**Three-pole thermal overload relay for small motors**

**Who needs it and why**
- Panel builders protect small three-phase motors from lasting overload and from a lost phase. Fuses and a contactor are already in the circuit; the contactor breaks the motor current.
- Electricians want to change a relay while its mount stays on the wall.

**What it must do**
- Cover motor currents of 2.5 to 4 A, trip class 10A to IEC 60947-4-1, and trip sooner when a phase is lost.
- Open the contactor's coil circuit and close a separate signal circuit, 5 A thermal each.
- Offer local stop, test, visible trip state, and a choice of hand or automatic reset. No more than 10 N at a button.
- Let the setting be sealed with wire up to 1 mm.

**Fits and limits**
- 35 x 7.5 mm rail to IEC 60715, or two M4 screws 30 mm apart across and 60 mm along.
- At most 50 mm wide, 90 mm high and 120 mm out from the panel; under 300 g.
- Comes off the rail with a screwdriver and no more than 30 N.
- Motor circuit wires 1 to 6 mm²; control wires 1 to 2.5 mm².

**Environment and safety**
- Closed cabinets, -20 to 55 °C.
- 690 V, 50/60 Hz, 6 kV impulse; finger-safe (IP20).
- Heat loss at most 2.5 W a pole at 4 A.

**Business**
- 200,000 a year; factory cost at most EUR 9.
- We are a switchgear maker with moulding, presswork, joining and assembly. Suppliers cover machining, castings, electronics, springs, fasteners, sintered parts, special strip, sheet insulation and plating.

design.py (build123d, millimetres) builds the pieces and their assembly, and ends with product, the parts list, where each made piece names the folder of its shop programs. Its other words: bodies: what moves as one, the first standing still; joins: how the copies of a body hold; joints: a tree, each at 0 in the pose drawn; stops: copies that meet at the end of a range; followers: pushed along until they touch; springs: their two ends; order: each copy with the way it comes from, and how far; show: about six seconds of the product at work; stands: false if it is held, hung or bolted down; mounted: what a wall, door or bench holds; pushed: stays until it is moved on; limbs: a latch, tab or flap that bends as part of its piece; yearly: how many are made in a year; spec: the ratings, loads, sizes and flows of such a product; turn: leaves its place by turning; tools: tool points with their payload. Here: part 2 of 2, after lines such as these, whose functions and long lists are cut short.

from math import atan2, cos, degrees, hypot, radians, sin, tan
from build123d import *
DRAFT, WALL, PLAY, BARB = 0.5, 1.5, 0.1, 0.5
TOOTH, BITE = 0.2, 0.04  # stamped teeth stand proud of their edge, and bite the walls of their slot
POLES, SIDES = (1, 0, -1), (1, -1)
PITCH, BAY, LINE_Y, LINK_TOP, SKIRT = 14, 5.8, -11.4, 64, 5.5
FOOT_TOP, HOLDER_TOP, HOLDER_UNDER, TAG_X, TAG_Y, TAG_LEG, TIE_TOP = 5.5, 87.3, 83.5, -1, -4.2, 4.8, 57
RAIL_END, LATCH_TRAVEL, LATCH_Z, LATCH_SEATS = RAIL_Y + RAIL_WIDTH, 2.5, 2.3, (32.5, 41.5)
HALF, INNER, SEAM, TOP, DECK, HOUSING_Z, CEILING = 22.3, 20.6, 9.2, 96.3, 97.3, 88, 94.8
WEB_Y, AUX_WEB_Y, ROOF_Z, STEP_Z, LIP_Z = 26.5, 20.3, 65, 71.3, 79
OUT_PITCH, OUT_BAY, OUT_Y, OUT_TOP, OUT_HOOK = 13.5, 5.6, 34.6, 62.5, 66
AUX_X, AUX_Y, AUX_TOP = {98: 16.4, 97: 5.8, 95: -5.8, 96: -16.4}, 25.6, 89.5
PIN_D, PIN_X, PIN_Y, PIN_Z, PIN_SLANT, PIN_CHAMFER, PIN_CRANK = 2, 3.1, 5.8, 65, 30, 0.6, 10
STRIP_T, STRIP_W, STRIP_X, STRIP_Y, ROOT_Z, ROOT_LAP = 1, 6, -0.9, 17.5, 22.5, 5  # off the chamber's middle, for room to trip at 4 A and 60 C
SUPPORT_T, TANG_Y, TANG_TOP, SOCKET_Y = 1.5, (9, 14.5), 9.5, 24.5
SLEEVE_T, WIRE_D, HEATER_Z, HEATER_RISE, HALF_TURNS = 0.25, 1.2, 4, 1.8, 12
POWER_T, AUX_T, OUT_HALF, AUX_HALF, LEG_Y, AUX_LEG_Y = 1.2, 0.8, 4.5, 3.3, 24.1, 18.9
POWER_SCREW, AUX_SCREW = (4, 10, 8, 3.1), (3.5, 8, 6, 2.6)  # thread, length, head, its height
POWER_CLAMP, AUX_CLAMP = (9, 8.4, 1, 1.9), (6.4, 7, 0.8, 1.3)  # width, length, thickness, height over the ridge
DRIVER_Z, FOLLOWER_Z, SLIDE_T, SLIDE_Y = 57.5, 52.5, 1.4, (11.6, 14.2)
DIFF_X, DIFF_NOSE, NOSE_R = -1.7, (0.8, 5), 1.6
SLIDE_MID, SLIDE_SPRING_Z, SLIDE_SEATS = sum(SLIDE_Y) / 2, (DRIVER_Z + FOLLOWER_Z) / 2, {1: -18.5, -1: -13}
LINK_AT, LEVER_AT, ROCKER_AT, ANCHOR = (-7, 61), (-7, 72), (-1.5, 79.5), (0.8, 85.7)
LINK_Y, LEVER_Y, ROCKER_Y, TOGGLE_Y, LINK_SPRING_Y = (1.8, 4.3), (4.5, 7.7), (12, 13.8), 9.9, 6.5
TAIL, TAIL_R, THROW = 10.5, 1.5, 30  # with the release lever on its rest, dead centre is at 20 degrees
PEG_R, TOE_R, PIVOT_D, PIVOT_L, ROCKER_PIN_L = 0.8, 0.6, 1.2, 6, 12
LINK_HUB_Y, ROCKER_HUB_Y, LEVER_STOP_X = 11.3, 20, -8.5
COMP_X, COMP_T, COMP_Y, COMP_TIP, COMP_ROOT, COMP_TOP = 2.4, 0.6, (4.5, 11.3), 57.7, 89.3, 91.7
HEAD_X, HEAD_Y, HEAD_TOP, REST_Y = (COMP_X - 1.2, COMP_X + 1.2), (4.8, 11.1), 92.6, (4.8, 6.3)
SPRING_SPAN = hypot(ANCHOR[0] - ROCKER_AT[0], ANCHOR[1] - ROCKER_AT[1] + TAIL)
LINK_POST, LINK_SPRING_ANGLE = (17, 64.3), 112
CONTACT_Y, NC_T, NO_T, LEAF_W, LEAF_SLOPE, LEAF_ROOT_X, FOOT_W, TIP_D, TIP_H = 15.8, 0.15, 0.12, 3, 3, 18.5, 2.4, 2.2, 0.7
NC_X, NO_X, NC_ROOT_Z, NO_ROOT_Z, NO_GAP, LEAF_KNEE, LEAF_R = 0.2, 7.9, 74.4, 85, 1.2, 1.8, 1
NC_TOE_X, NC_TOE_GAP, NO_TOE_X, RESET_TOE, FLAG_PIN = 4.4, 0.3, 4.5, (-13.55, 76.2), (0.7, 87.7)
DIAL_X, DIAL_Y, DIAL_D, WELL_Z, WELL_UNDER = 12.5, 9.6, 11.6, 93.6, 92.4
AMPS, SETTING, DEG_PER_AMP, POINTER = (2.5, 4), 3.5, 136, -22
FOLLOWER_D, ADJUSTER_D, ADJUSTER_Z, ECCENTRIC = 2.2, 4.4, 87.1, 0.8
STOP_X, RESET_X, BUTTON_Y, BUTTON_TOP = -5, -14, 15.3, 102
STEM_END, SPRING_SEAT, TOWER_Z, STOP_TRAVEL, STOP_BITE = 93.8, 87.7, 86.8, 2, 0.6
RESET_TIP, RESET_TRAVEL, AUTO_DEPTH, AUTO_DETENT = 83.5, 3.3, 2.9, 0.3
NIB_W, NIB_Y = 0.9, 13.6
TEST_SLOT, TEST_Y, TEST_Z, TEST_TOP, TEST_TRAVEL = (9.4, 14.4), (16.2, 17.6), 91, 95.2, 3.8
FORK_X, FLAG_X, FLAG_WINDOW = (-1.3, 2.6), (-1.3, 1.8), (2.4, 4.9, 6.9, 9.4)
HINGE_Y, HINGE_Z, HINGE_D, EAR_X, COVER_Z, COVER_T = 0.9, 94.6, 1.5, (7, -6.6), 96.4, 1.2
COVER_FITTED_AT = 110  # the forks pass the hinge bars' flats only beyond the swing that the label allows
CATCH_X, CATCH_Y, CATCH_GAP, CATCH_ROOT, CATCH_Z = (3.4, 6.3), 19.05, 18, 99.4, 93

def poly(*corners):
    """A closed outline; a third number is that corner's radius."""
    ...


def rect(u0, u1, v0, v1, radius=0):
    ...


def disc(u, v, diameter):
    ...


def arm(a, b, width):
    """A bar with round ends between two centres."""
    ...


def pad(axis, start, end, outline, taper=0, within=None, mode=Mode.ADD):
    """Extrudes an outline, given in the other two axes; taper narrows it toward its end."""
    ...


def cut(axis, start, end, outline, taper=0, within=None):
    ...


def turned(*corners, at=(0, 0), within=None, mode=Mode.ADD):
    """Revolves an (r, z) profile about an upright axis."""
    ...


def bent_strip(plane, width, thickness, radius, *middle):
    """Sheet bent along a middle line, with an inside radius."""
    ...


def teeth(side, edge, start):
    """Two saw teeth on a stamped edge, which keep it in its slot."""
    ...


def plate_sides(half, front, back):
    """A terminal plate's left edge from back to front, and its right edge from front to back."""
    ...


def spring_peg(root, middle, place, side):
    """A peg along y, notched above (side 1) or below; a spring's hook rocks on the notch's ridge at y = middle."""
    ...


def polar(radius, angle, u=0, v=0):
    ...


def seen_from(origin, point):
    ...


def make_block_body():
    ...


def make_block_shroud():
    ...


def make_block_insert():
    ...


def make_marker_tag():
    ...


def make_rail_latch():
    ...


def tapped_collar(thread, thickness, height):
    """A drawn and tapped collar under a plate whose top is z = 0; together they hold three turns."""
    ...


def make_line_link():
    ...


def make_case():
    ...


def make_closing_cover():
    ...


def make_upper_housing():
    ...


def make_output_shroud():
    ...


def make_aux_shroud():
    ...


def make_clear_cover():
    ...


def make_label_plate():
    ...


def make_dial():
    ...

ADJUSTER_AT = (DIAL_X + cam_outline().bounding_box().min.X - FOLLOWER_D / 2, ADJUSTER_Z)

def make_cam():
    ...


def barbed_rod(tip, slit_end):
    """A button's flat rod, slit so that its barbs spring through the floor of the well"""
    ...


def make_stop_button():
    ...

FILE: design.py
def make_reset_button():
    under = BUTTON_TOP - 2.3
    with BuildPart() as button:
        pad("z", under, BUTTON_TOP, disc(0, 0, 6))
        pad("z", under, BUTTON_TOP, rect(0, 2.9, -2.9, 0))  # pointer
        pad("z", STEM_END, under, disc(0, 0, 5))
        for angle in (0, -90):  # the cross, and a groove for the cover's nib in each position
            cut("z", BUTTON_TOP, BUTTON_TOP - 1.4, Rot(0, 0, angle) * rect(-4, 4, -0.6, 0.6), 3)
            cut("z", BUTTON_TOP, TOP - PLAY, Rot(0, 0, angle) * rect(BUTTON_Y - NIB_Y - 0.2, 4, -0.65, 0.65), DRAFT)
        turned((0, BUTTON_TOP), (1.7, BUTTON_TOP), (0.6, BUTTON_TOP - 2.2), (0.5, BUTTON_TOP - 4.5), (0, BUTTON_TOP - 4.5), mode=Mode.SUBTRACT)
        barbed_rod(RESET_TIP, RESET_TIP - 1)
    return button.part


def flag_outline(play=0, travel=0):
    """Plan of the trip flag and its arm, or of the room that they sweep."""
    left, right, front, neck = FLAG_X[0] - play, FLAG_X[1] + play + travel, FLAG_WINDOW[2] - 0.3 - play, FLAG_WINDOW[3] + 0.3 + play
    return poly((left, front), (right, front), (right, TEST_Y[1] + play), (-play, TEST_Y[1] + play), (-play, neck + 1.3), (left, neck))


def make_test_slide():
    """A blade in the notch slides it, and its fork throws the rocker. Tripped, its flag stands under the window."""
    flag, end, (x, z) = TEST_TOP - 0.8, TEST_SLOT[1] + 0.3, FLAG_PIN
    with BuildPart() as slide:
        pad("z", TEST_Z, TEST_TOP, rect(0, end, *TEST_Y), DRAFT)
        cut("z", TEST_TOP, TEST_TOP - 1, rect(TEST_SLOT[0] + PLAY, TEST_SLOT[0] + 1.1, *TEST_Y))
        # flange, flag and fork
        pad("z", TEST_Z, WELL_UNDER - 0.15, rect(CATCH_X[1] + 0.5, end, TEST_Y[0] + 1, AUX_WEB_Y - 0.15))
        pad("z", flag, TEST_TOP, flag_outline())
        for far in (TEST_Z + 2, z - 2.6):
            pad("z", TEST_Z, far, rect(*FORK_X, *TEST_Y), DRAFT)
        cut("z", z - 2.6, z + 1.2, rect(x - PEG_R - PLAY, x + PEG_R + PLAY, 15, 19), DRAFT)
    return slide.part


# ---------------------------------------------------------------- thermal elements, about the bimetal's root
BIMETAL_OUTLINE = [(s * STRIP_W / 2, z, 0.6) for s, z in ((-1, -ROOT_LAP), (1, -ROOT_LAP), (1, 36), (-1, 36))]
# The tall tang takes the strip's moment. The three tips are set in line by twisting the front lugs, before the slides go on.
SUPPORT_FRONT, TANG_HEEL = -13, [(10, -ROOT_LAP), (TANG_Y[1], -0.5)]
SUPPORT_OUTLINE = [*TANG_HEEL, (TANG_Y[1], TANG_TOP, 0.8), *[(y, z) for z, y in teeth(1, TANG_TOP, TANG_Y[0])][::-1], (TANG_Y[0], 0, 0.6),
                   (-3.5, 0, 0.6), (-8, 4.5, 0.6), (-8, 8, 0.6), (SUPPORT_FRONT, 8, 0.6), (SUPPORT_FRONT, 2, 0.6), (-10, 2, 0.6), (-3, -ROOT_LAP, 0.6)]
TANG_SLOT = [(0, -ROOT_LAP), *TANG_HEEL, *[(y, TANG_TOP + TOOTH - BITE) for y in (TANG_Y[1], 0)]]
SLEEVE_Z, SLEEVE_LEG = (PLAY, HEATER_Z + (HALF_TURNS - 1) * HEATER_RISE + 0.6), STRIP_W + 0.3


def make_bimetal():
    with BuildPart() as strip:
        pad("x", -STRIP_T / 2, STRIP_T / 2, poly(*BIMETAL_OUTLINE))
    return strip.part


def make_support():
    with BuildPart() as support:
        pad("x", STRIP_T / 2, STRIP_T / 2 + SUPPORT_T, poly(*SUPPORT_OUTLINE))
    return support.part


def make_sleeve():
    """Flexible mica, folded round the strip's front edge."""
    fold, outer = -STRIP_W / 2, STRIP_T / 2 + SLEEVE_T
    with BuildPart() as sleeve:
        pad("z", *SLEEVE_Z, disc(0, fold, 2 * outer))
        pad("z", *SLEEVE_Z, rect(-outer, outer, fold, fold + SLEEVE_LEG))
        cut("z", *SLEEVE_Z, arm((0, fold), (0, STRIP_W), STRIP_T))
    return sleeve.part


def heater_path():
    """From the tail on the output terminal, round the sleeve, to the weld on the bare tip."""
    x, y, z = STRIP_T / 2 + SLEEVE_T + WIRE_D / 2, STRIP_W / 2, HEATER_Z
    tail = LEG_Y - STRIP_Y - WIRE_D / 2
    with BuildLine() as path:
        FilletPolyline((x, tail, z + 4.5), (x, tail, z), (x, -y, z), radius=1.5)
        for n in range(HALF_TURNS):
            s = (-1) ** n
            a = Vector(s * x, -s * y, z + n * HEATER_RISE)
            b = Vector(-s * (x - SLEEVE_T * (n == HALF_TURNS - 1)), -s * y, a.Z + HEATER_RISE)
            TangentArc(a, b, tangent=(0, -s, 0))
            Line(b, b + (0, s * STRIP_W, 0))
    return path.wire()


def pin_path():
    x, y, z, knee = PIN_X - STRIP_X, PIN_Y - STRIP_Y, PIN_Z - ROOT_Z, 28.9
    lug = STRIP_T / 2 + SUPPORT_T + PIN_D / 2
    with BuildLine() as path:
        FilletPolyline((lug, y, 2), (lug, y, PIN_CRANK), (x, y, knee),
                       (x, y - (z - knee) * tan(radians(PIN_SLANT)), z), (x, LINE_Y - 4 - STRIP_Y, z), radius=3)
    return path.wire()


def round_wire(path, diameter, point=0):
    with BuildPart() as wire:
        with BuildSketch(Plane(path @ 0, z_dir=path % 0)):
            Circle(diameter / 2)
        sweep(path=path)
        if point:
            chamfer(wire.faces().filter_by(GeomType.PLANE).edges(), point)
    return wire.part


def make_heater():
    return round_wire(heater_path(), WIRE_D)


def make_input_pin():
    return round_wire(pin_path(), PIN_D, PIN_CHAMFER)


OUT_LEFT, OUT_RIGHT = plate_sides(OUT_HALF, WEB_Y - OUT_Y, 4.4)
OUT_LEG = [(WEB_Y - OUT_Y + 1, -POWER_T / 2), (LEG_Y + POWER_T / 2 - OUT_Y, -POWER_T / 2), (LEG_Y + POWER_T / 2 - OUT_Y, ROOT_Z + 4.5 - OUT_TOP)]
OUT_LEG_W = 5


def make_output_terminal():
    with BuildPart() as terminal:
        pad("z", -POWER_T, 0, poly(*OUT_LEFT, *OUT_RIGHT))
        bent_strip(Plane.YZ, OUT_LEG_W, POWER_T, POWER_T, *OUT_LEG)
        tapped_collar(4, POWER_T, 1.2)
    return terminal.part


def comb(side):
    """A slide whose teeth lie against one side of the three bimetals."""
    with BuildPart() as slide:
        seat, z = SLIDE_SEATS[side], -side * (DRIVER_Z - SLIDE_SPRING_Z)
        pad("y", *SLIDE_Y, rect(min(seat - side, -18.9), PITCH + STRIP_X + 1.8, -SLIDE_T / 2, SLIDE_T / 2))
        pad("y", *SLIDE_Y, rect(seat, seat - side, 0, z - side * 1.3))
        pad("x", seat, seat + side * 0.8, disc(SLIDE_MID, z, 1.8))
        for k in POLES:
            x = k * PITCH + STRIP_X + side * STRIP_T / 2
            pad("y", SLIDE_Y[1], SLIDE_Y[1] + 3, disc(x + side * 0.6, 0, 1.2))
        pad("y", SLIDE_Y[0], SEAM + PLAY, disc(DIFF_X, 0, 1.3))
    return slide.part


def make_driver_slide():
    return comb(1)


def make_follower_slide():
    return comb(-1)


def make_differential_lever():
    y0, y1, drop, (x, z) = SEAM + 0.2, SLIDE_Y[0] - 0.2, FOLLOWER_Z - DRIVER_Z, DIFF_NOSE
    with BuildPart() as lever:
        pad("y", y0, y1, arm((0, 0), (0, drop - 1.3), 3.3))
        pad("y", y0, y1, poly((-1.5, 0), (1.2, 0), (x + 0.8, z), (x - 1.5, z)))
        pad("y", y0, y1, disc(x, z, 2 * NOSE_R))
        cut("y", y0, y1, disc(0, 0, 1.4))
        cut("y", y0, y1, arm((0, drop + 0.2), (0, drop - 1.3), 1.4))
    return lever.part


# ---------------------------------------------------------------- trip mechanism, each about its pivot
LINK_PEG = polar(SPRING_SPAN, LINK_SPRING_ANGLE, *LINK_POST)


def make_adjusting_link():
    lever, top = seen_from(LINK_AT, LEVER_AT), seen_from(LINK_AT, (ADJUSTER_AT[0], ADJUSTER_Z - ECCENTRIC))
    peg = seen_from(LINK_AT, LINK_PEG)
    with BuildPart() as link:
        for a, b, width in (((0, 0), lever, 4.6), (lever, top, 4), (top, peg, 3)):
            pad("y", *LINK_Y, arm(a, b, width))
        pad("y", *LINK_Y, disc(*top, ADJUSTER_D + 2.4))
        pad("y", LINK_Y[1], LINK_HUB_Y, disc(0, 0, 4.6), DRAFT)
        spring_peg(LINK_Y[1], LINK_SPRING_Y, peg, 1)
        cut("y", LINK_HUB_Y, LINK_Y[0], disc(0, 0, 2.75), DRAFT)
        cut("y", *LINK_Y, disc(*lever, PIVOT_D - 0.01))
        cut("y", *LINK_Y, disc(*top, ADJUSTER_D + PLAY))
    return link.part


def make_adjuster():
    """An eccentric cam follower, turned to calibrate the relay and then locked with adhesive."""
    with BuildPart() as adjuster:
        pad("y", *LINK_Y, disc(0, 0, ADJUSTER_D))
        chamfer(adjuster.edges().group_by(Axis.Y)[0], 0.3)
        pad("y", LINK_Y[1], DIAL_Y + 1, disc(0, ECCENTRIC, FOLLOWER_D))
        cut("y", LINK_Y[0], LINK_Y[0] + 1, rect(-1.2, 1.2, -0.4, 0.4))
    return adjuster.part


COMP_OUTLINE = [(COMP_Y[0] + 4, COMP_TIP, 0.4), (COMP_Y[1], COMP_TIP, 0.4), (COMP_Y[1], COMP_TOP, 0.4),
                (COMP_Y[0], COMP_TOP, 0.4), (COMP_Y[0], COMP_TIP + 7, 0.4)]  # tapered away from the middle pole's pin
COMP_KEY = ((HEAD_Y[1] - 3.2, COMP_ROOT + 1), (HEAD_Y[1] - 1.3, COMP_ROOT + 1), 1)


def make_compensator():
    x = COMP_X - LEVER_AT[0]
    with BuildPart() as strip:
        pad("x", x - COMP_T / 2, x + COMP_T / 2, Pos(0, -LEVER_AT[1]) * poly(*COMP_OUTLINE))
        cut("x", x - COMP_T, x + COMP_T, Pos(0, -LEVER_AT[1]) * arm(*COMP_KEY))
    return strip.part


def make_release_lever():
    (x, z), (left, right), about_pivot = LEVER_AT, HEAD_X, Pos(-LEVER_AT[0], -LEVER_AT[1])
    web = poly((x - 1.9, z + 0.7), (x + 1.8, z - 0.9), (left, ANCHOR[1] - 1.2, 3), (left, HEAD_TOP), (left - 3.4, HEAD_TOP, 0.5))
    head = poly((left, COMP_ROOT), (right, COMP_ROOT, 0.4), (right, HEAD_TOP, 1.5), (left, HEAD_TOP))
    with BuildPart() as lever:
        pad("y", *LEVER_Y, disc(0, 0, 4.2))
        pad("y", HEAD_Y[0], LEVER_Y[1], about_pivot * web)
        pad("y", *HEAD_Y, about_pivot * head)
        cut("y", REST_Y[0], REST_Y[1] + 0.8, about_pivot * rect(COMP_X, right, COMP_ROOT, HEAD_TOP))  # bares the strip for its rest
        cut("y", TOGGLE_Y - 0.5, HEAD_Y[1], about_pivot * rect(left, ANCHOR[0] + PEG_R, COMP_ROOT, HEAD_TOP))  # open above the peg's notch
        spring_peg(LEVER_Y[1], TOGGLE_Y, seen_from(LEVER_AT, ANCHOR), 1)
        cut("y", *LEVER_Y, disc(0, 0, PIVOT_D + 0.08))
        add(make_compensator(), mode=Mode.SUBTRACT)  # keyed through the compensator's slot
    return lever.part


def leaf_z(root_z, x, side):
    """Height of a leaf's top at x; the closed leaf (side -1) rises from its root, the open one falls."""
    return root_z - side * (LEAF_ROOT_X - LEAF_KNEE - side * x) * tan(radians(LEAF_SLOPE))


def make_rocker():
    # place, radius and reach of the toes for the two leaves, the reset rod and the test slide's fork
    toes = [((NC_TOE_X, leaf_z(NC_ROOT_Z, NC_TOE_X, -1) + TOE_R + NC_TOE_GAP), TOE_R, CONTACT_Y + 1),
            ((NO_TOE_X, leaf_z(NO_ROOT_Z, NO_TOE_X, 1) - NO_T - TOE_R), TOE_R, CONTACT_Y + 1),
            (RESET_TOE, PEG_R, BUTTON_Y + 0.6), (FLAG_PIN, PEG_R, TEST_Y[1] - 0.2)]
    with BuildPart() as rocker:
        pad("y", *ROCKER_Y, disc(0, 0, 4.8))
        pad("y", *ROCKER_Y, arm((0, 0), (0, -TAIL), 2.4))
        pad("y", *ROCKER_Y, disc(0, -TAIL, 2 * TAIL_R))
        spring_peg(ROCKER_Y[0], TOGGLE_Y, (0, -TAIL), -1)
        for toe, radius, reach in toes:
            pad("y", *ROCKER_Y, arm((0, 0), seen_from(ROCKER_AT, toe), 2))
            pad("y", ROCKER_Y[1], reach, disc(*seen_from(ROCKER_AT, toe), 2 * radius))
        pad("y", ROCKER_Y[1], ROCKER_HUB_Y, disc(0, 0, 3.1), DRAFT)  # long, as the spring pulls in front of it
        cut("y", ROCKER_Y[0], ROCKER_HUB_Y, disc(0, 0, PIVOT_D + 0.1))
        cut("y", ROCKER_Y[0], ROCKER_Y[0] + 0.8, disc(0, 0, 2.5))
    return rocker.part


def pin_profile(length):
    return [(0, 0.5), (1.05, 0.5), (1.05, 0), (PIVOT_D / 2, 0), (PIVOT_D / 2, 0.3 - length), (0.45, -length), (0, -length)]


def headed_pin(length):
    with BuildPart() as pin:
        turned(*pin_profile(length))
    return pin.part


def make_pivot_pin():
    return headed_pin(PIVOT_L)


def make_rocker_pin():
    return headed_pin(ROCKER_PIN_L)


# ---------------------------------------------------------------- auxiliary contacts
NC_LEAF_L, NO_LEAF_L = LEAF_ROOT_X + NC_TOE_X + 0.6, LEAF_ROOT_X - NO_TOE_X + 0.7
AUX_LEFT, AUX_RIGHT = plate_sides(AUX_HALF, AUX_LEG_Y + 2 * AUX_T - AUX_Y, 3.6)
# terminal: offset of its leg, underside of its foot, offset of its contact pad
AUX_FEET = {98: (LEAF_ROOT_X - AUX_X[98], NO_ROOT_Z, None),
            97: (NO_X - AUX_X[97], leaf_z(NO_ROOT_Z, NO_X, 1) - NO_T - 2 * TIP_H - NO_GAP - AUX_T, None),
            95: (0, leaf_z(NC_ROOT_Z, NC_X, -1) + 2 * TIP_H, NC_X - AUX_X[95]),
            96: (-LEAF_ROOT_X - AUX_X[96], NC_ROOT_Z, None)}


def aux_leg(number):
    y, z = AUX_LEG_Y + AUX_T / 2 - AUX_Y, AUX_FEET[number][1] + AUX_T / 2 - AUX_TOP
    return [(y + 2, -AUX_T / 2), (y, -AUX_T / 2), (y, z), (y - 2, z)]


def aux_foot(number):
    leg, _, contact = AUX_FEET[number]
    root, tip, w = AUX_LEG_Y - AUX_T - AUX_Y, CONTACT_Y - LEAF_W / 2 - AUX_Y, FOOT_W / 2
    if contact is None:
        return [(leg - w, root), (leg - w, tip, 0.4), (leg + w, tip, 0.4), (leg + w, root)]
    return [(leg - w, root), (leg - w, root - 1.7, 0.4), (contact - w, root - 1.7, 0.4), (contact - w, tip, 0.4),
            (contact + w, tip, 0.4), (contact + w, root, 0.4)]  # cranked round the stop button's rod


def make_aux_terminal(number):
    leg, foot, _ = AUX_FEET[number]
    with BuildPart() as terminal:
        pad("z", -AUX_T, 0, poly(*AUX_LEFT, *AUX_RIGHT))
        bent_strip(Plane.YZ.offset(leg), FOOT_W, AUX_T, AUX_T, *aux_leg(number))
        pad("z", foot - AUX_TOP, foot - AUX_TOP + AUX_T, poly(*aux_foot(number)))
        tapped_collar(3.5, AUX_T, 1)
    return terminal.part


def contact_leaf(length, thickness, slope):
    """Its root lies under z = 0; it is bent further than it sits, so it presses its contact shut."""
    z = -thickness / 2
    with BuildPart() as leaf:
        bent_strip(Plane.XZ, LEAF_W, thickness, LEAF_R, (-FOOT_W / 2, z), (LEAF_KNEE, z), polar(length - LEAF_KNEE, slope, LEAF_KNEE, z))
    return leaf.part


def make_nc_leaf():
    return contact_leaf(NC_LEAF_L, NC_T, LEAF_SLOPE)


def make_no_leaf():
    return contact_leaf(NO_LEAF_L, NO_T, -LEAF_SLOPE)


def make_contact_tip():
    with BuildPart() as tip:
        with BuildSketch(Plane.XZ):
            with BuildLine():
                Polyline((0, TIP_H), (0, 0), (TIP_D / 2, 0), (TIP_D / 2, TIP_H - 0.15))
                TangentArc((0, TIP_H), (TIP_D / 2, TIP_H - 0.15), tangent=(1, 0))
            make_face()
        revolve(axis=Axis.Z)
    return tip.part


# ---------------------------------------------------------------- springs and bought parts
# wire, outside diameter, active coils, free and fitted length (between the pegs, if hooked), ends
SPRINGS = {"tension": (0.3, 2.5, 23, 7.8, SPRING_SPAN - 2 * PEG_R, "hooks"),
           "button": (0.4, 4.2, 3.5, 7.5, STEM_END - SPRING_SEAT, "closed"),
           "slide": (0.15, 2.4, 6, 8, SLIDE_SEATS[-1] - SLIDE_SEATS[1], "closed"),
           "latch": (0.5, 3.6, 8, 11, LATCH_SEATS[1] - LATCH_SEATS[0], "closed")}


def make_spring(kind):
    wire, outer, _, _, fitted, _ = SPRINGS[kind]
    with BuildPart() as spring:
        pad("z", 0, fitted, disc(0, 0, outer))
        cut("z", 0, fitted, disc(0, 0, outer - 2 * wire))
    return spring.part


def make_clamp(screw, clamp):
    """Captive on its screw's neck. It rocks on its ridge, so it shares the force between a wire and a thicker pin."""
    width, length, thickness, height = clamp
    end, z = length / 2 - 0.2, thickness / 2
    with BuildPart() as plate:
        bent_strip(Plane.YZ, width, thickness, 0.5, (-end, z + 0.5), (1.1 - end, z), (end - 1.1, z), (end, z + 0.5))  # lips lead the wire in
        pad("y", 0.7 - end, end - 0.7, poly((-1.6, z), (1.6, z), (0.3, height, 0.5), (-0.3, height, 0.5)))
        cut("z", 0, height, disc(0, 0, screw[0] - 0.4))
    return plate.part


def make_screw(sizes, clamp):
    thread, length, head, height = sizes
    r, neck = thread / 2, clamp[3] + PLAY
    with BuildPart() as screw:
        turned((0, height), (0.3 * head, height), (head / 2, 0.6 * height, 0.8), (head / 2, 0),
               (r - 0.5, 0), (r - 0.5, -neck), (r, -neck - 0.4), (r, -length), (0, -length))
        for axis in "xy":
            cut(axis, -0.45, 0.45, poly((-0.3 * head, height), (-0.5, 0.3 * height), (0.5, 0.3 * height), (0.3 * head, height)))
    return screw.part


def make_wave_washer():
    with BuildPart() as washer:
        pad("z", 0, 0.5, disc(0, 0, 9))
        cut("z", 0, 0.5, disc(0, 0, 4.3))
    return washer.part


# ---------------------------------------------------------------- places
def at(point, y=0):
    return [point[0], y, point[1]]


def spring_ends(a, b):
    """Ends of a tension spring that is hooked on two pegs."""
    way = (Vector(b) - Vector(a)).normalized() * PEG_R
    return Vector(a) + way, Vector(b) - way


def between(a, b):
    return Plane(a, z_dir=b - a).location


HOOK = (ROCKER_AT[0], ROCKER_AT[1] - TAIL)
TOGGLE_ENDS = spring_ends(at(HOOK, TOGGLE_Y), at(ANCHOR, TOGGLE_Y))
LINK_ENDS = spring_ends(at(LINK_POST, LINK_SPRING_Y), at(LINK_PEG, LINK_SPRING_Y))
ELEMENTS = [Location((k * PITCH + STRIP_X, STRIP_Y, ROOT_Z)) for k in POLES]
POWER_CLAMPS = [Location((k * PITCH, LINE_Y, LINK_TOP + PIN_D)) for k in POLES] + [Location((k * OUT_PITCH, OUT_Y, OUT_TOP)) for k in POLES]
AUX_PLACES = {number: Location((x, AUX_Y, AUX_TOP)) for number, x in AUX_X.items()}

if __name__ == "__main__":
    link, clamp, aux_clamp, terminal = make_line_link(), make_clamp(POWER_SCREW, POWER_CLAMP), make_clamp(AUX_SCREW, AUX_CLAMP), make_output_terminal()
    bimetal, support, sleeve, heater, pin = make_bimetal(), make_support(), make_sleeve(), make_heater(), make_input_pin()
    screw, aux_screw, tip = make_screw(POWER_SCREW, POWER_CLAMP), make_screw(AUX_SCREW, AUX_CLAMP), make_contact_tip()
    tension_spring, button_spring = make_spring("tension"), make_spring("button")
    assembly = Compound(children=[
        Location() * make_block_body(),  # Block body-1
        Location() * make_block_shroud(),  # Block shroud-1
        Location() * make_block_insert(),  # Block insert-1
        Location((TAG_X, TAG_Y, HOLDER_TOP)) * make_marker_tag(),  # Marker tag-1
        Location() * make_rail_latch(),  # Rail latch-1
        Location((0, LATCH_SEATS[0], LATCH_Z), (-90, 0, 0)) * make_spring("latch"),  # Latch spring-1
        *[Location((k * PITCH, LINE_Y, LINK_TOP)) * link for k in POLES],  # Line link
        Location() * make_case(),  # Case-1
        Location() * make_closing_cover(),  # Closing cover-1
        Location() * make_upper_housing(),  # Upper housing-1
        Location() * make_output_shroud(),  # Output shroud-1
        Location() * make_aux_shroud(),  # Aux shroud-1
        Location() * make_clear_cover(),  # Clear cover-1
        Location() * make_label_plate(),  # Label plate-1
        *[place * support for place in ELEMENTS],  # Support
        *[place * bimetal for place in ELEMENTS],  # Bimetal
        *[place * sleeve for place in ELEMENTS],  # Sleeve
        *[place * heater for place in ELEMENTS],  # Heater
        *[place * pin for place in ELEMENTS],  # Input pin
        *[place * terminal for place in POWER_CLAMPS[3:]],  # Output terminal
        *[place * clamp for place in POWER_CLAMPS],  # Power clamp
        *[place * Pos(0, 0, POWER_CLAMP[3]) * screw for place in POWER_CLAMPS],  # Power screw
        Location((0, 0, DRIVER_Z)) * make_driver_slide(),  # Driver slide-1
        Location((0, 0, FOLLOWER_Z)) * make_follower_slide(),  # Follower slide-1
        Location((SLIDE_SEATS[1], SLIDE_MID, SLIDE_SPRING_Z), (0, 90, 0)) * make_spring("slide"),  # Slide spring-1
        Location((DIFF_X, 0, DRIVER_Z)) * make_differential_lever(),  # Differential lever-1
        Location(at(LINK_AT)) * make_adjusting_link(),  # Adjusting link-1
        Location((ADJUSTER_AT[0], 0, ADJUSTER_Z - ECCENTRIC)) * make_adjuster(),  # Adjuster-1
        Location(at(LEVER_AT)) * make_release_lever(),  # Release lever-1
        Location(at(LEVER_AT)) * make_compensator(),  # Compensator-1
        Location(at(ROCKER_AT)) * make_rocker(),  # Rocker-1
        Location(at(LEVER_AT, LEVER_Y[1] + PLAY), (-90, 0, 0)) * make_pivot_pin(),  # Pivot pin-1
        Location(at(ROCKER_AT, ROCKER_Y[0] + 0.7), (90, 0, 0)) * make_rocker_pin(),  # Rocker pin-1
        *[between(*ends) * tension_spring for ends in (TOGGLE_ENDS, LINK_ENDS)],  # Tension spring
        AUX_PLACES[95] * make_aux_terminal(95),  # Terminal 95-1
        AUX_PLACES[96] * make_aux_terminal(96),  # Terminal 96-1
        AUX_PLACES[97] * make_aux_terminal(97),  # Terminal 97-1
        AUX_PLACES[98] * make_aux_terminal(98),  # Terminal 98-1
        Location((-LEAF_ROOT_X, CONTACT_Y, NC_ROOT_Z)) * make_nc_leaf(),  # NC leaf-1
        Location((LEAF_ROOT_X, CONTACT_Y, NO_ROOT_Z), (0, 0, 180)) * make_no_leaf(),  # NO leaf-1
        Location((NC_X, CONTACT_Y, leaf_z(NC_ROOT_Z, NC_X, -1)), (0, -LEAF_SLOPE, 0)) * tip,  # Contact tip-1
        Location((NC_X, CONTACT_Y, AUX_FEET[95][1]), (0, 180, 0)) * tip,  # Contact tip-2
        Location((NO_X, CONTACT_Y, leaf_z(NO_ROOT_Z, NO_X, 1) - NO_T), (0, 180 - LEAF_SLOPE, 0)) * tip,  # Contact tip-3
        Location((NO_X, CONTACT_Y, AUX_FEET[97][1] + AUX_T)) * tip,  # Contact tip-4
        *[place * aux_clamp for place in AUX_PLACES.values()],  # Aux clamp
        *[place * Pos(0, 0, AUX_CLAMP[3]) * aux_screw for place in AUX_PLACES.values()],  # Aux screw
        Location((DIAL_X, DIAL_Y, 0)) * make_dial(),  # Dial-1
        Location((DIAL_X, DIAL_Y, 0)) * make_cam(),  # Cam-1
        Location((DIAL_X, DIAL_Y, WELL_Z)) * make_wave_washer(),  # Wave washer-1
        Location((STOP_X, BUTTON_Y, 0)) * make_stop_button(),  # Stop button-1
        Location((RESET_X, BUTTON_Y, 0)) * make_reset_button(),  # Reset button-1
        *[Location((x, BUTTON_Y, SPRING_SEAT)) * button_spring for x in (STOP_X, RESET_X)],  # Button spring
        Location() * make_test_slide(),  # Test slide-1
    ])


# ---------------------------------------------------------------- product
def made(material, finish, *names, **more):
    return {name: {"folder": name.lower().replace(" ", "_"), "material": material, "finish": finish, **more} for name in names}


def clamp_screw(kind, screw, clamp, pitch):
    """Bought as one: the thread is rolled after the plate is put on."""
    thread, length, _, _ = screw
    unit = {"bought": f"terminal screw M{thread}x{length}, cross pan head, with captive self-lifting clamp plate", "material": "steel", "finish": "zinc steel"}
    threads = [{"male": True, "d": thread, "pitch": pitch, "from": [0, 0, -clamp[3] - PLAY], "to": [0, 0, -length]}]
    return {f"{kind} screw": {**unit, "threads": threads}, f"{kind} clamp": unit}


def put(copies, way, travel=30):
    return {"put": copies.split(", ") if isinstance(copies, str) else copies, "from": way, "travel": travel}


def each(name, numbers=(1, 2, 3)):
    return [f"{name}-{n}" for n in numbers]


def joint(name, kind, place, axis, span, on="frame", **more):
    return {"name": name, "type": kind, "on": on, "moves": name, "at": place, "axis": axis, "range": span, **more}


RIGHT, LEFT, BACK, FRONT, UP, DOWN = [1, 0, 0], [-1, 0, 0], [0, 1, 0], [0, -1, 0], [0, 0, 1], [0, 0, -1]
BLACK, CREAM, RED, BLUE = "#2b2b30 plastic", "#e6e4d2 plastic", "#d9424a plastic", "#4668b0 plastic"
BEND, BEND_RANGE, CATCH_BEND = 4.4, [-1.6, 5.7], 4.5
RESET_TURN = [-4, 94]  # from hand to automatic, with the play at each stop

product = {
    "name": "Three-pole thermal overload relay on a rail terminal block",
    "yearly": 200000,
    "pieces": {
        **made("PA6-GF30 V0", BLACK, "Block body", "Case", "Closing cover", "Upper housing", "Rail latch"),
        **made("PA6 V0", CREAM, "Block shroud", "Block insert", "Output shroud", "Aux shroud"),
        **made("PA6 V0", "white plastic", "Marker tag", "Label plate"),
        **made("PA6 V0", RED, "Stop button", "Test slide"),
        **made("PA6 V0", BLUE, "Reset button", "Dial", "Cam"),
        **made("PC V0", "clear", "Clear cover"),
        **made("PPS-GF40", "#8a6a42 plastic", "Driver slide", "Follower slide", "Differential lever"),
        **made("PBT-GF30 V0", "light grey plastic", "Adjusting link", "Adjuster", "Release lever", "Rocker"),
        **made("brass C260", "tin", "Line link"),
        **made("brass C260", "brass", "Output terminal", *[f"Terminal {n}" for n in AUX_X]),
        **made("stainless steel 430", "stainless steel", "Support"),
        **made("bimetal strip steel", "steel", "Bimetal", "Compensator"),  # TB 20110, 20.8e-6 per K; its bonded layers are drawn as one
        **made("mica sheet", "#cfc6ae plastic", "Sleeve"),
        **made("nichrome", "stainless steel", "Heater", flexible=True),  # with its strip 0.14 ohm, 2.2 W at 4 A
        **made("copper ETP", "copper", "Input pin"),
        **made("phosphor bronze", "bronze", "NC leaf", "NO leaf", flexible=True),  # spring temper
        **made("silver contact AgNi", "silver", "Contact tip"),
        **made("stainless steel 304", "stainless steel", "Pivot pin", "Rocker pin"),
        **made("spring steel", "steel", "Tension spring", "Button spring", "Latch spring", "Slide spring"),
        **clamp_screw("Power", POWER_SCREW, POWER_CLAMP, 0.7), **clamp_screw("Aux", AUX_SCREW, AUX_CLAMP, 0.6),
        "Wave washer": {"bought": "bowed spring washer 4.3 x 9 x 0.2, free height 1", "material": "spring steel", "finish": "steel", "grams": 0.08},
    },
    "bodies": {
        "frame": ["Block body-1"],
        "latch": ["Rail latch-1"], "cover": ["Clear cover-1", "Label plate-1"], "dial": ["Dial-1", "Cam-1"],
        "stop": ["Stop button-1"], "reset": ["Reset button-1"], "test": ["Test slide-1"],
        "driver": ["Driver slide-1"], "follower": ["Follower slide-1"], "differential": ["Differential lever-1"],
        "link": ["Adjusting link-1", "Adjuster-1", "Pivot pin-1"], "release": ["Release lever-1", "Compensator-1"], "rocker": ["Rocker-1"],
        "NC": ["NC leaf-1", "Contact tip-1"], "NO": ["NO leaf-1", "Contact tip-3"],
        **{f"heat {n}": [f"Bimetal-{n}", f"Sleeve-{n}", f"Heater-{n}"] for n in (1, 2, 3)},  # the heater bends with its strip
    },

    "joins": [
        *[[name, "Block body-1", "snap"] for name in ("Block shroud-1", "Block insert-1", "Case-1")],
        *[[name, "Case-1", "snap"] for name in ("Closing cover-1", "Upper housing-1", "Output shroud-1", "Aux shroud-1")],
        *[[name, "Case-1", "press"] for name in each("Support") + each("Output terminal") + [f"Terminal {n}-1" for n in AUX_X] + ["Rocker pin-1"]],
        ["Marker tag-1", "Block body-1", "snap"], ["Label plate-1", "Clear cover-1", "snap"],
        ["Cam-1", "Dial-1", "weld"],
        ["Adjuster-1", "Adjusting link-1", "glue"],  # through the closing cover's slot, after calibration
        ["Pivot pin-1", "Adjusting link-1", "press"], ["Release lever-1", "Compensator-1", "overmould"],
        *[[f"{a}-{n}", f"{b}-{n}", how] for n in (1, 2, 3) for a, b, how in (
            ("Bimetal", "Support", "weld"), ("Input pin", "Support", "solder"), ("Heater", "Bimetal", "weld"), ("Heater", "Output terminal", "solder"))],
        # these snap into their guides and then move in them
        *[[name, "Upper housing-1", "snap"] for name in ("Stop button-1", "Reset button-1", "Clear cover-1")], ["Rail latch-1", "Block body-1", "snap"],
        ["NC leaf-1", "Terminal 96-1", "weld"], ["NO leaf-1", "Terminal 98-1", "weld"],
        *[[f"Contact tip-{n}", name, "weld"] for n, name in enumerate(("NC leaf-1", "Terminal 95-1", "NO leaf-1", "Terminal 97-1"), 1)],
    ],
    "joints": [
        joint("latch", "slide", [0, 37, LATCH_Z], BACK, [0, LATCH_TRAVEL]),
        joint("cover", "hinge", [0, HINGE_Y, HINGE_Z], RIGHT, [0, 95], holds_by=["catch", "Case-1"],
              after={"catch": CATCH_BEND}),  # the catch's ramp bends it aside as the cover is lifted
        joint("dial", "hinge", [DIAL_X, DIAL_Y, WELL_Z], UP, [DEG_PER_AMP * (SETTING - amps) for amps in AMPS[::-1]], holds_by=["Wave washer-1", "Dial-1"]),
        joint("stop", "slide", [STOP_X, BUTTON_Y, STEM_END], DOWN, [0, STOP_TRAVEL]),
        joint("reset", "turn-slide", [RESET_X, BUTTON_Y, STEM_END], DOWN, {"slide": [0, RESET_TRAVEL], "turn": RESET_TURN},
              after={"cover": 90, "reset.slide": RESET_TRAVEL}),  # only the turn needs the cover open
        joint("test", "slide", [TEST_SLOT[0], TEST_Y[1], TEST_Z], RIGHT, [0, TEST_TRAVEL]),
        joint("driver", "slide", [0, SLIDE_Y[1], DRIVER_Z], RIGHT, [-1, 5.5]),
        joint("follower", "slide", [0, SLIDE_Y[1], FOLLOWER_Z], RIGHT, [-1, 4.3]),
        joint("differential", "hinge", [DIFF_X, 10, DRIVER_Z], BACK, [-10, 35], on="driver"),
        joint("link", "hinge", at(LINK_AT, 4), BACK, [-6.5, 4.5]),
        joint("release", "hinge", at(LEVER_AT, 6), FRONT, [-10, 23], on="link"),
        joint("rocker", "hinge", at(ROCKER_AT, 14), BACK, [0, THROW]),
        *[joint(f"heat {n}", "hinge", place.position + (0, 0, 0.5), BACK, BEND_RANGE, flexes=f"Bimetal-{n}", holds_by="load",
                after={"dial": DEG_PER_AMP * (SETTING - AMPS[1])})  # at lower settings it trips before the range ends
          for n, place in enumerate(ELEMENTS, 1)],
        joint("NC", "hinge", [LEAF_KNEE - LEAF_ROOT_X, CONTACT_Y, NC_ROOT_Z], BACK, [0, 7], flexes="NC leaf-1"),
        joint("NO", "hinge", [LEAF_ROOT_X - LEAF_KNEE, CONTACT_Y, NO_ROOT_Z], FRONT, [0, 7.8], flexes="NO leaf-1"),
    ],
    "limbs": [{"name": "catch", "of": "Clear cover-1", "box": [[CATCH_X[0] - 0.2, 19, CATCH_Z - 2], [CATCH_X[1] + 0.2, 21, CATCH_ROOT - 0.2]],
               "at": [sum(CATCH_X) / 2, CATCH_Y + 0.5, CATCH_ROOT - 0.2], "axis": LEFT, "range": [0, CATCH_BEND]}],
    "followers": [
        {"joint": "driver", "between": ["Driver slide-1", *each("Bimetal")], "toward": -1},
        {"joint": "follower", "between": ["Follower slide-1", *each("Bimetal")], "toward": 1},
        {"joint": "differential", "between": ["Differential lever-1", "Follower slide-1"], "pushed": True},
        {"joint": "link", "between": ["Adjuster-1", "Cam-1"], "toward": 1},
        {"joint": "release", "between": ["Compensator-1", "Differential lever-1", "Upper housing-1"], "toward": -1},
        {"joint": "test", "between": ["Test slide-1", "Rocker-1"], "pushed": True},
        {"joint": "NC", "between": ["NC leaf-1", "Rocker-1", "Stop button-1"], "toward": -1},
        {"joint": "NO", "between": ["NO leaf-1", "Rocker-1"], "toward": 1},
    ],
    "stops": [
        *[{"joint": "latch", "at": end, "between": ["Rail latch-1", "Block body-1"]} for end in (0, LATCH_TRAVEL)],
        *[{"joint": "stop", "at": end, "between": ["Stop button-1", "Upper housing-1"]} for end in (0, STOP_TRAVEL)],
        *[{"joint": "reset.slide", "at": end, "between": ["Reset button-1", "Upper housing-1"]} for end in (0, RESET_TRAVEL)],
        *[{"joint": "reset.turn", "at": end, "between": ["Reset button-1", "Upper housing-1"]} for end in RESET_TURN],
        *[{"joint": "rocker", "at": end, "between": ["Rocker-1", "Case-1"]} for end in (0, THROW)],
        *[{"joint": "dial", "at": DEG_PER_AMP * (SETTING - amps), "between": ["Cam-1", "Upper housing-1"]} for amps in AMPS],
    ],
    "springs": [
        {"copy": "Tension spring-1", "from": ["rocker", TOGGLE_ENDS[0]], "to": ["release", TOGGLE_ENDS[1]]},
        {"copy": "Tension spring-2", "from": ["frame", LINK_ENDS[0]], "to": ["link", LINK_ENDS[1]]},
        {"copy": "Slide spring-1", "from": ["driver", [SLIDE_SEATS[1], SLIDE_MID, SLIDE_SPRING_Z]],
         "to": ["follower", [SLIDE_SEATS[-1], SLIDE_MID, SLIDE_SPRING_Z]]},
        {"copy": "Latch spring-1", "from": ["latch", [0, LATCH_SEATS[0], LATCH_Z]], "to": ["frame", [0, LATCH_SEATS[1], LATCH_Z]]},
        *[{"copy": f"Button spring-{n}", "from": ["frame", [x, BUTTON_Y, SPRING_SEAT]], "to": [body, [x, BUTTON_Y, STEM_END]]}
          for n, x, body in ((1, STOP_X, "stop"), (2, RESET_X, "reset"))],
    ],
    "order": [
        *[{"group": f"winding {n}", "steps": [{"put": [f"Heater-{n}"]}, put(f"Output terminal-{n}", BACK)]} for n in (1, 2, 3)],
        *[{"group": f"element {n}", "steps": [{"put": [f"Bimetal-{n}"]}, put(f"Support-{n}", RIGHT),
                                              put(f"Sleeve-{n}", UP, 45), put(f"@winding {n}", UP, 45)]} for n in (1, 2, 3)],
        {"group": "96", "steps": [{"put": ["NC leaf-1"]}, put("Contact tip-1", UP), put("Terminal 96-1", UP)]},
        {"group": "95", "steps": [{"put": ["Terminal 95-1"]}, put("Contact tip-2", DOWN)]},
        {"group": "98", "steps": [{"put": ["NO leaf-1"]}, put("Contact tip-3", DOWN), put("Terminal 98-1", UP)]},
        {"group": "97", "steps": [{"put": ["Terminal 97-1"]}, put("Contact tip-4", UP)]},
        # the release lever is moulded on the compensator, and the tension springs are stretched on with a hook
        {"group": "release", "steps": [{"put": ["Compensator-1"]}, put("Release lever-1", UP), put("Adjusting link-1", FRONT),
                                       put("Pivot pin-1, Adjuster-1", BACK)]},
        {"group": "controls", "steps": [{"put": ["Upper housing-1"]}, put("Wave washer-1", UP), put("Dial-1", UP), put("Cam-1", DOWN),
                                        put(each("Button spring", (1, 2)), UP), put("Stop button-1, Reset button-1", UP)]},
        {"group": "block", "steps": [{"put": ["Block body-1"]}, {"put": ["Rail latch-1"], "path": [[0, -28, 0], [0, 0, -15]]},
                                     put("Latch spring-1", DOWN), put(each("Line link"), FRONT), put("Block insert-1", FRONT),
                                     put(each("Power screw") + each("Power clamp"), UP), put("Block shroud-1", FRONT), put("Marker tag-1", UP)]},
        {"put": ["Case-1"]}, *[put(f"@element {n}", FRONT, 50) for n in (1, 2, 3)],
        *[put(name, FRONT) for name in ("Follower slide-1", "Driver slide-1", "Slide spring-1", "Differential lever-1")],
        *[put(f"@{n}", FRONT, 40) for n in (95, 97, 96, 98)],
        put("Rocker-1", FRONT), put("Rocker pin-1", FRONT), put("@release", FRONT),
        put("Tension spring-1", (TOGGLE_ENDS[1] - TOGGLE_ENDS[0]).cross(Vector(BACK)).normalized()), put("Tension spring-2", FRONT),
        put(each("Input pin"), FRONT),  # brazed in a jig to the supports' lugs, which stand out of the open case
        put("Test slide-1", UP), put("@controls", UP), put("Closing cover-1", FRONT, 40),
        {"put": each("Power screw", (4, 5, 6)) + each("Power clamp", (4, 5, 6)), "path": [[0, 0, 9], [0, 20, 0]]}, put("Output shroud-1", BACK),
        put(each("Aux screw", (1, 2, 3, 4)) + each("Aux clamp", (1, 2, 3, 4)), UP), put("Aux shroud-1", UP),
        {**put("Clear cover-1", [0, *polar(1, 90 + COVER_FITTED_AT)], 20), "turn": {"at": [0, HINGE_Y, HINGE_Z], "axis": RIGHT, "angle": COVER_FITTED_AT}},
        put("Label plate-1", UP), put("@block", FRONT, 80),
    ],
    "show": [
        {"move": {"catch": CATCH_BEND}, "seconds": 0.1}, {"move": {"cover": 95}, "seconds": 0.7},
        {"move": {"dial": 120}, "seconds": 0.7}, {"move": {"dial": 0}, "seconds": 0.6},
        {"move": {"cover": 0}, "seconds": 0.6}, {"move": {"catch": 0}, "seconds": 0.1},
        {"move": {f"heat {n}": BEND for n in (1, 2, 3)}, "seconds": 1}, {"move": {"rocker": THROW}, "seconds": 0.1},
        {"move": {f"heat {n}": 0 for n in (1, 2, 3)}, "seconds": 0.7},
        {"move": {"reset.slide": RESET_TRAVEL, "rocker": 15}, "seconds": 0.4}, {"move": {"rocker": 0}, "seconds": 0.1},
        {"move": {"reset.slide": 0}, "seconds": 0.3}, {"move": {"stop": STOP_TRAVEL}, "seconds": 0.4}, {"move": {"stop": 0}, "seconds": 0.3},
    ],
    "stands": False,
    "mounted": ["Block body-1"],
    "spec": {"mates": [["Block body-1", "DIN foot"]],
             "swap": {"pull": UP, "grip": "Block body-1", "release": "latch", "live": False, "tools": True},  # it tilts off the fixed hooks first
             "volts": 690, "amps": 4, "hz": 50, "ka": 1, "bil_kv": 6, "watts_lost": 6.6, "cooling": "AN",
             "ip": 20, "hot": {name: 155 for name in each("Heater")}, "size": [45, 80, 102]},
}
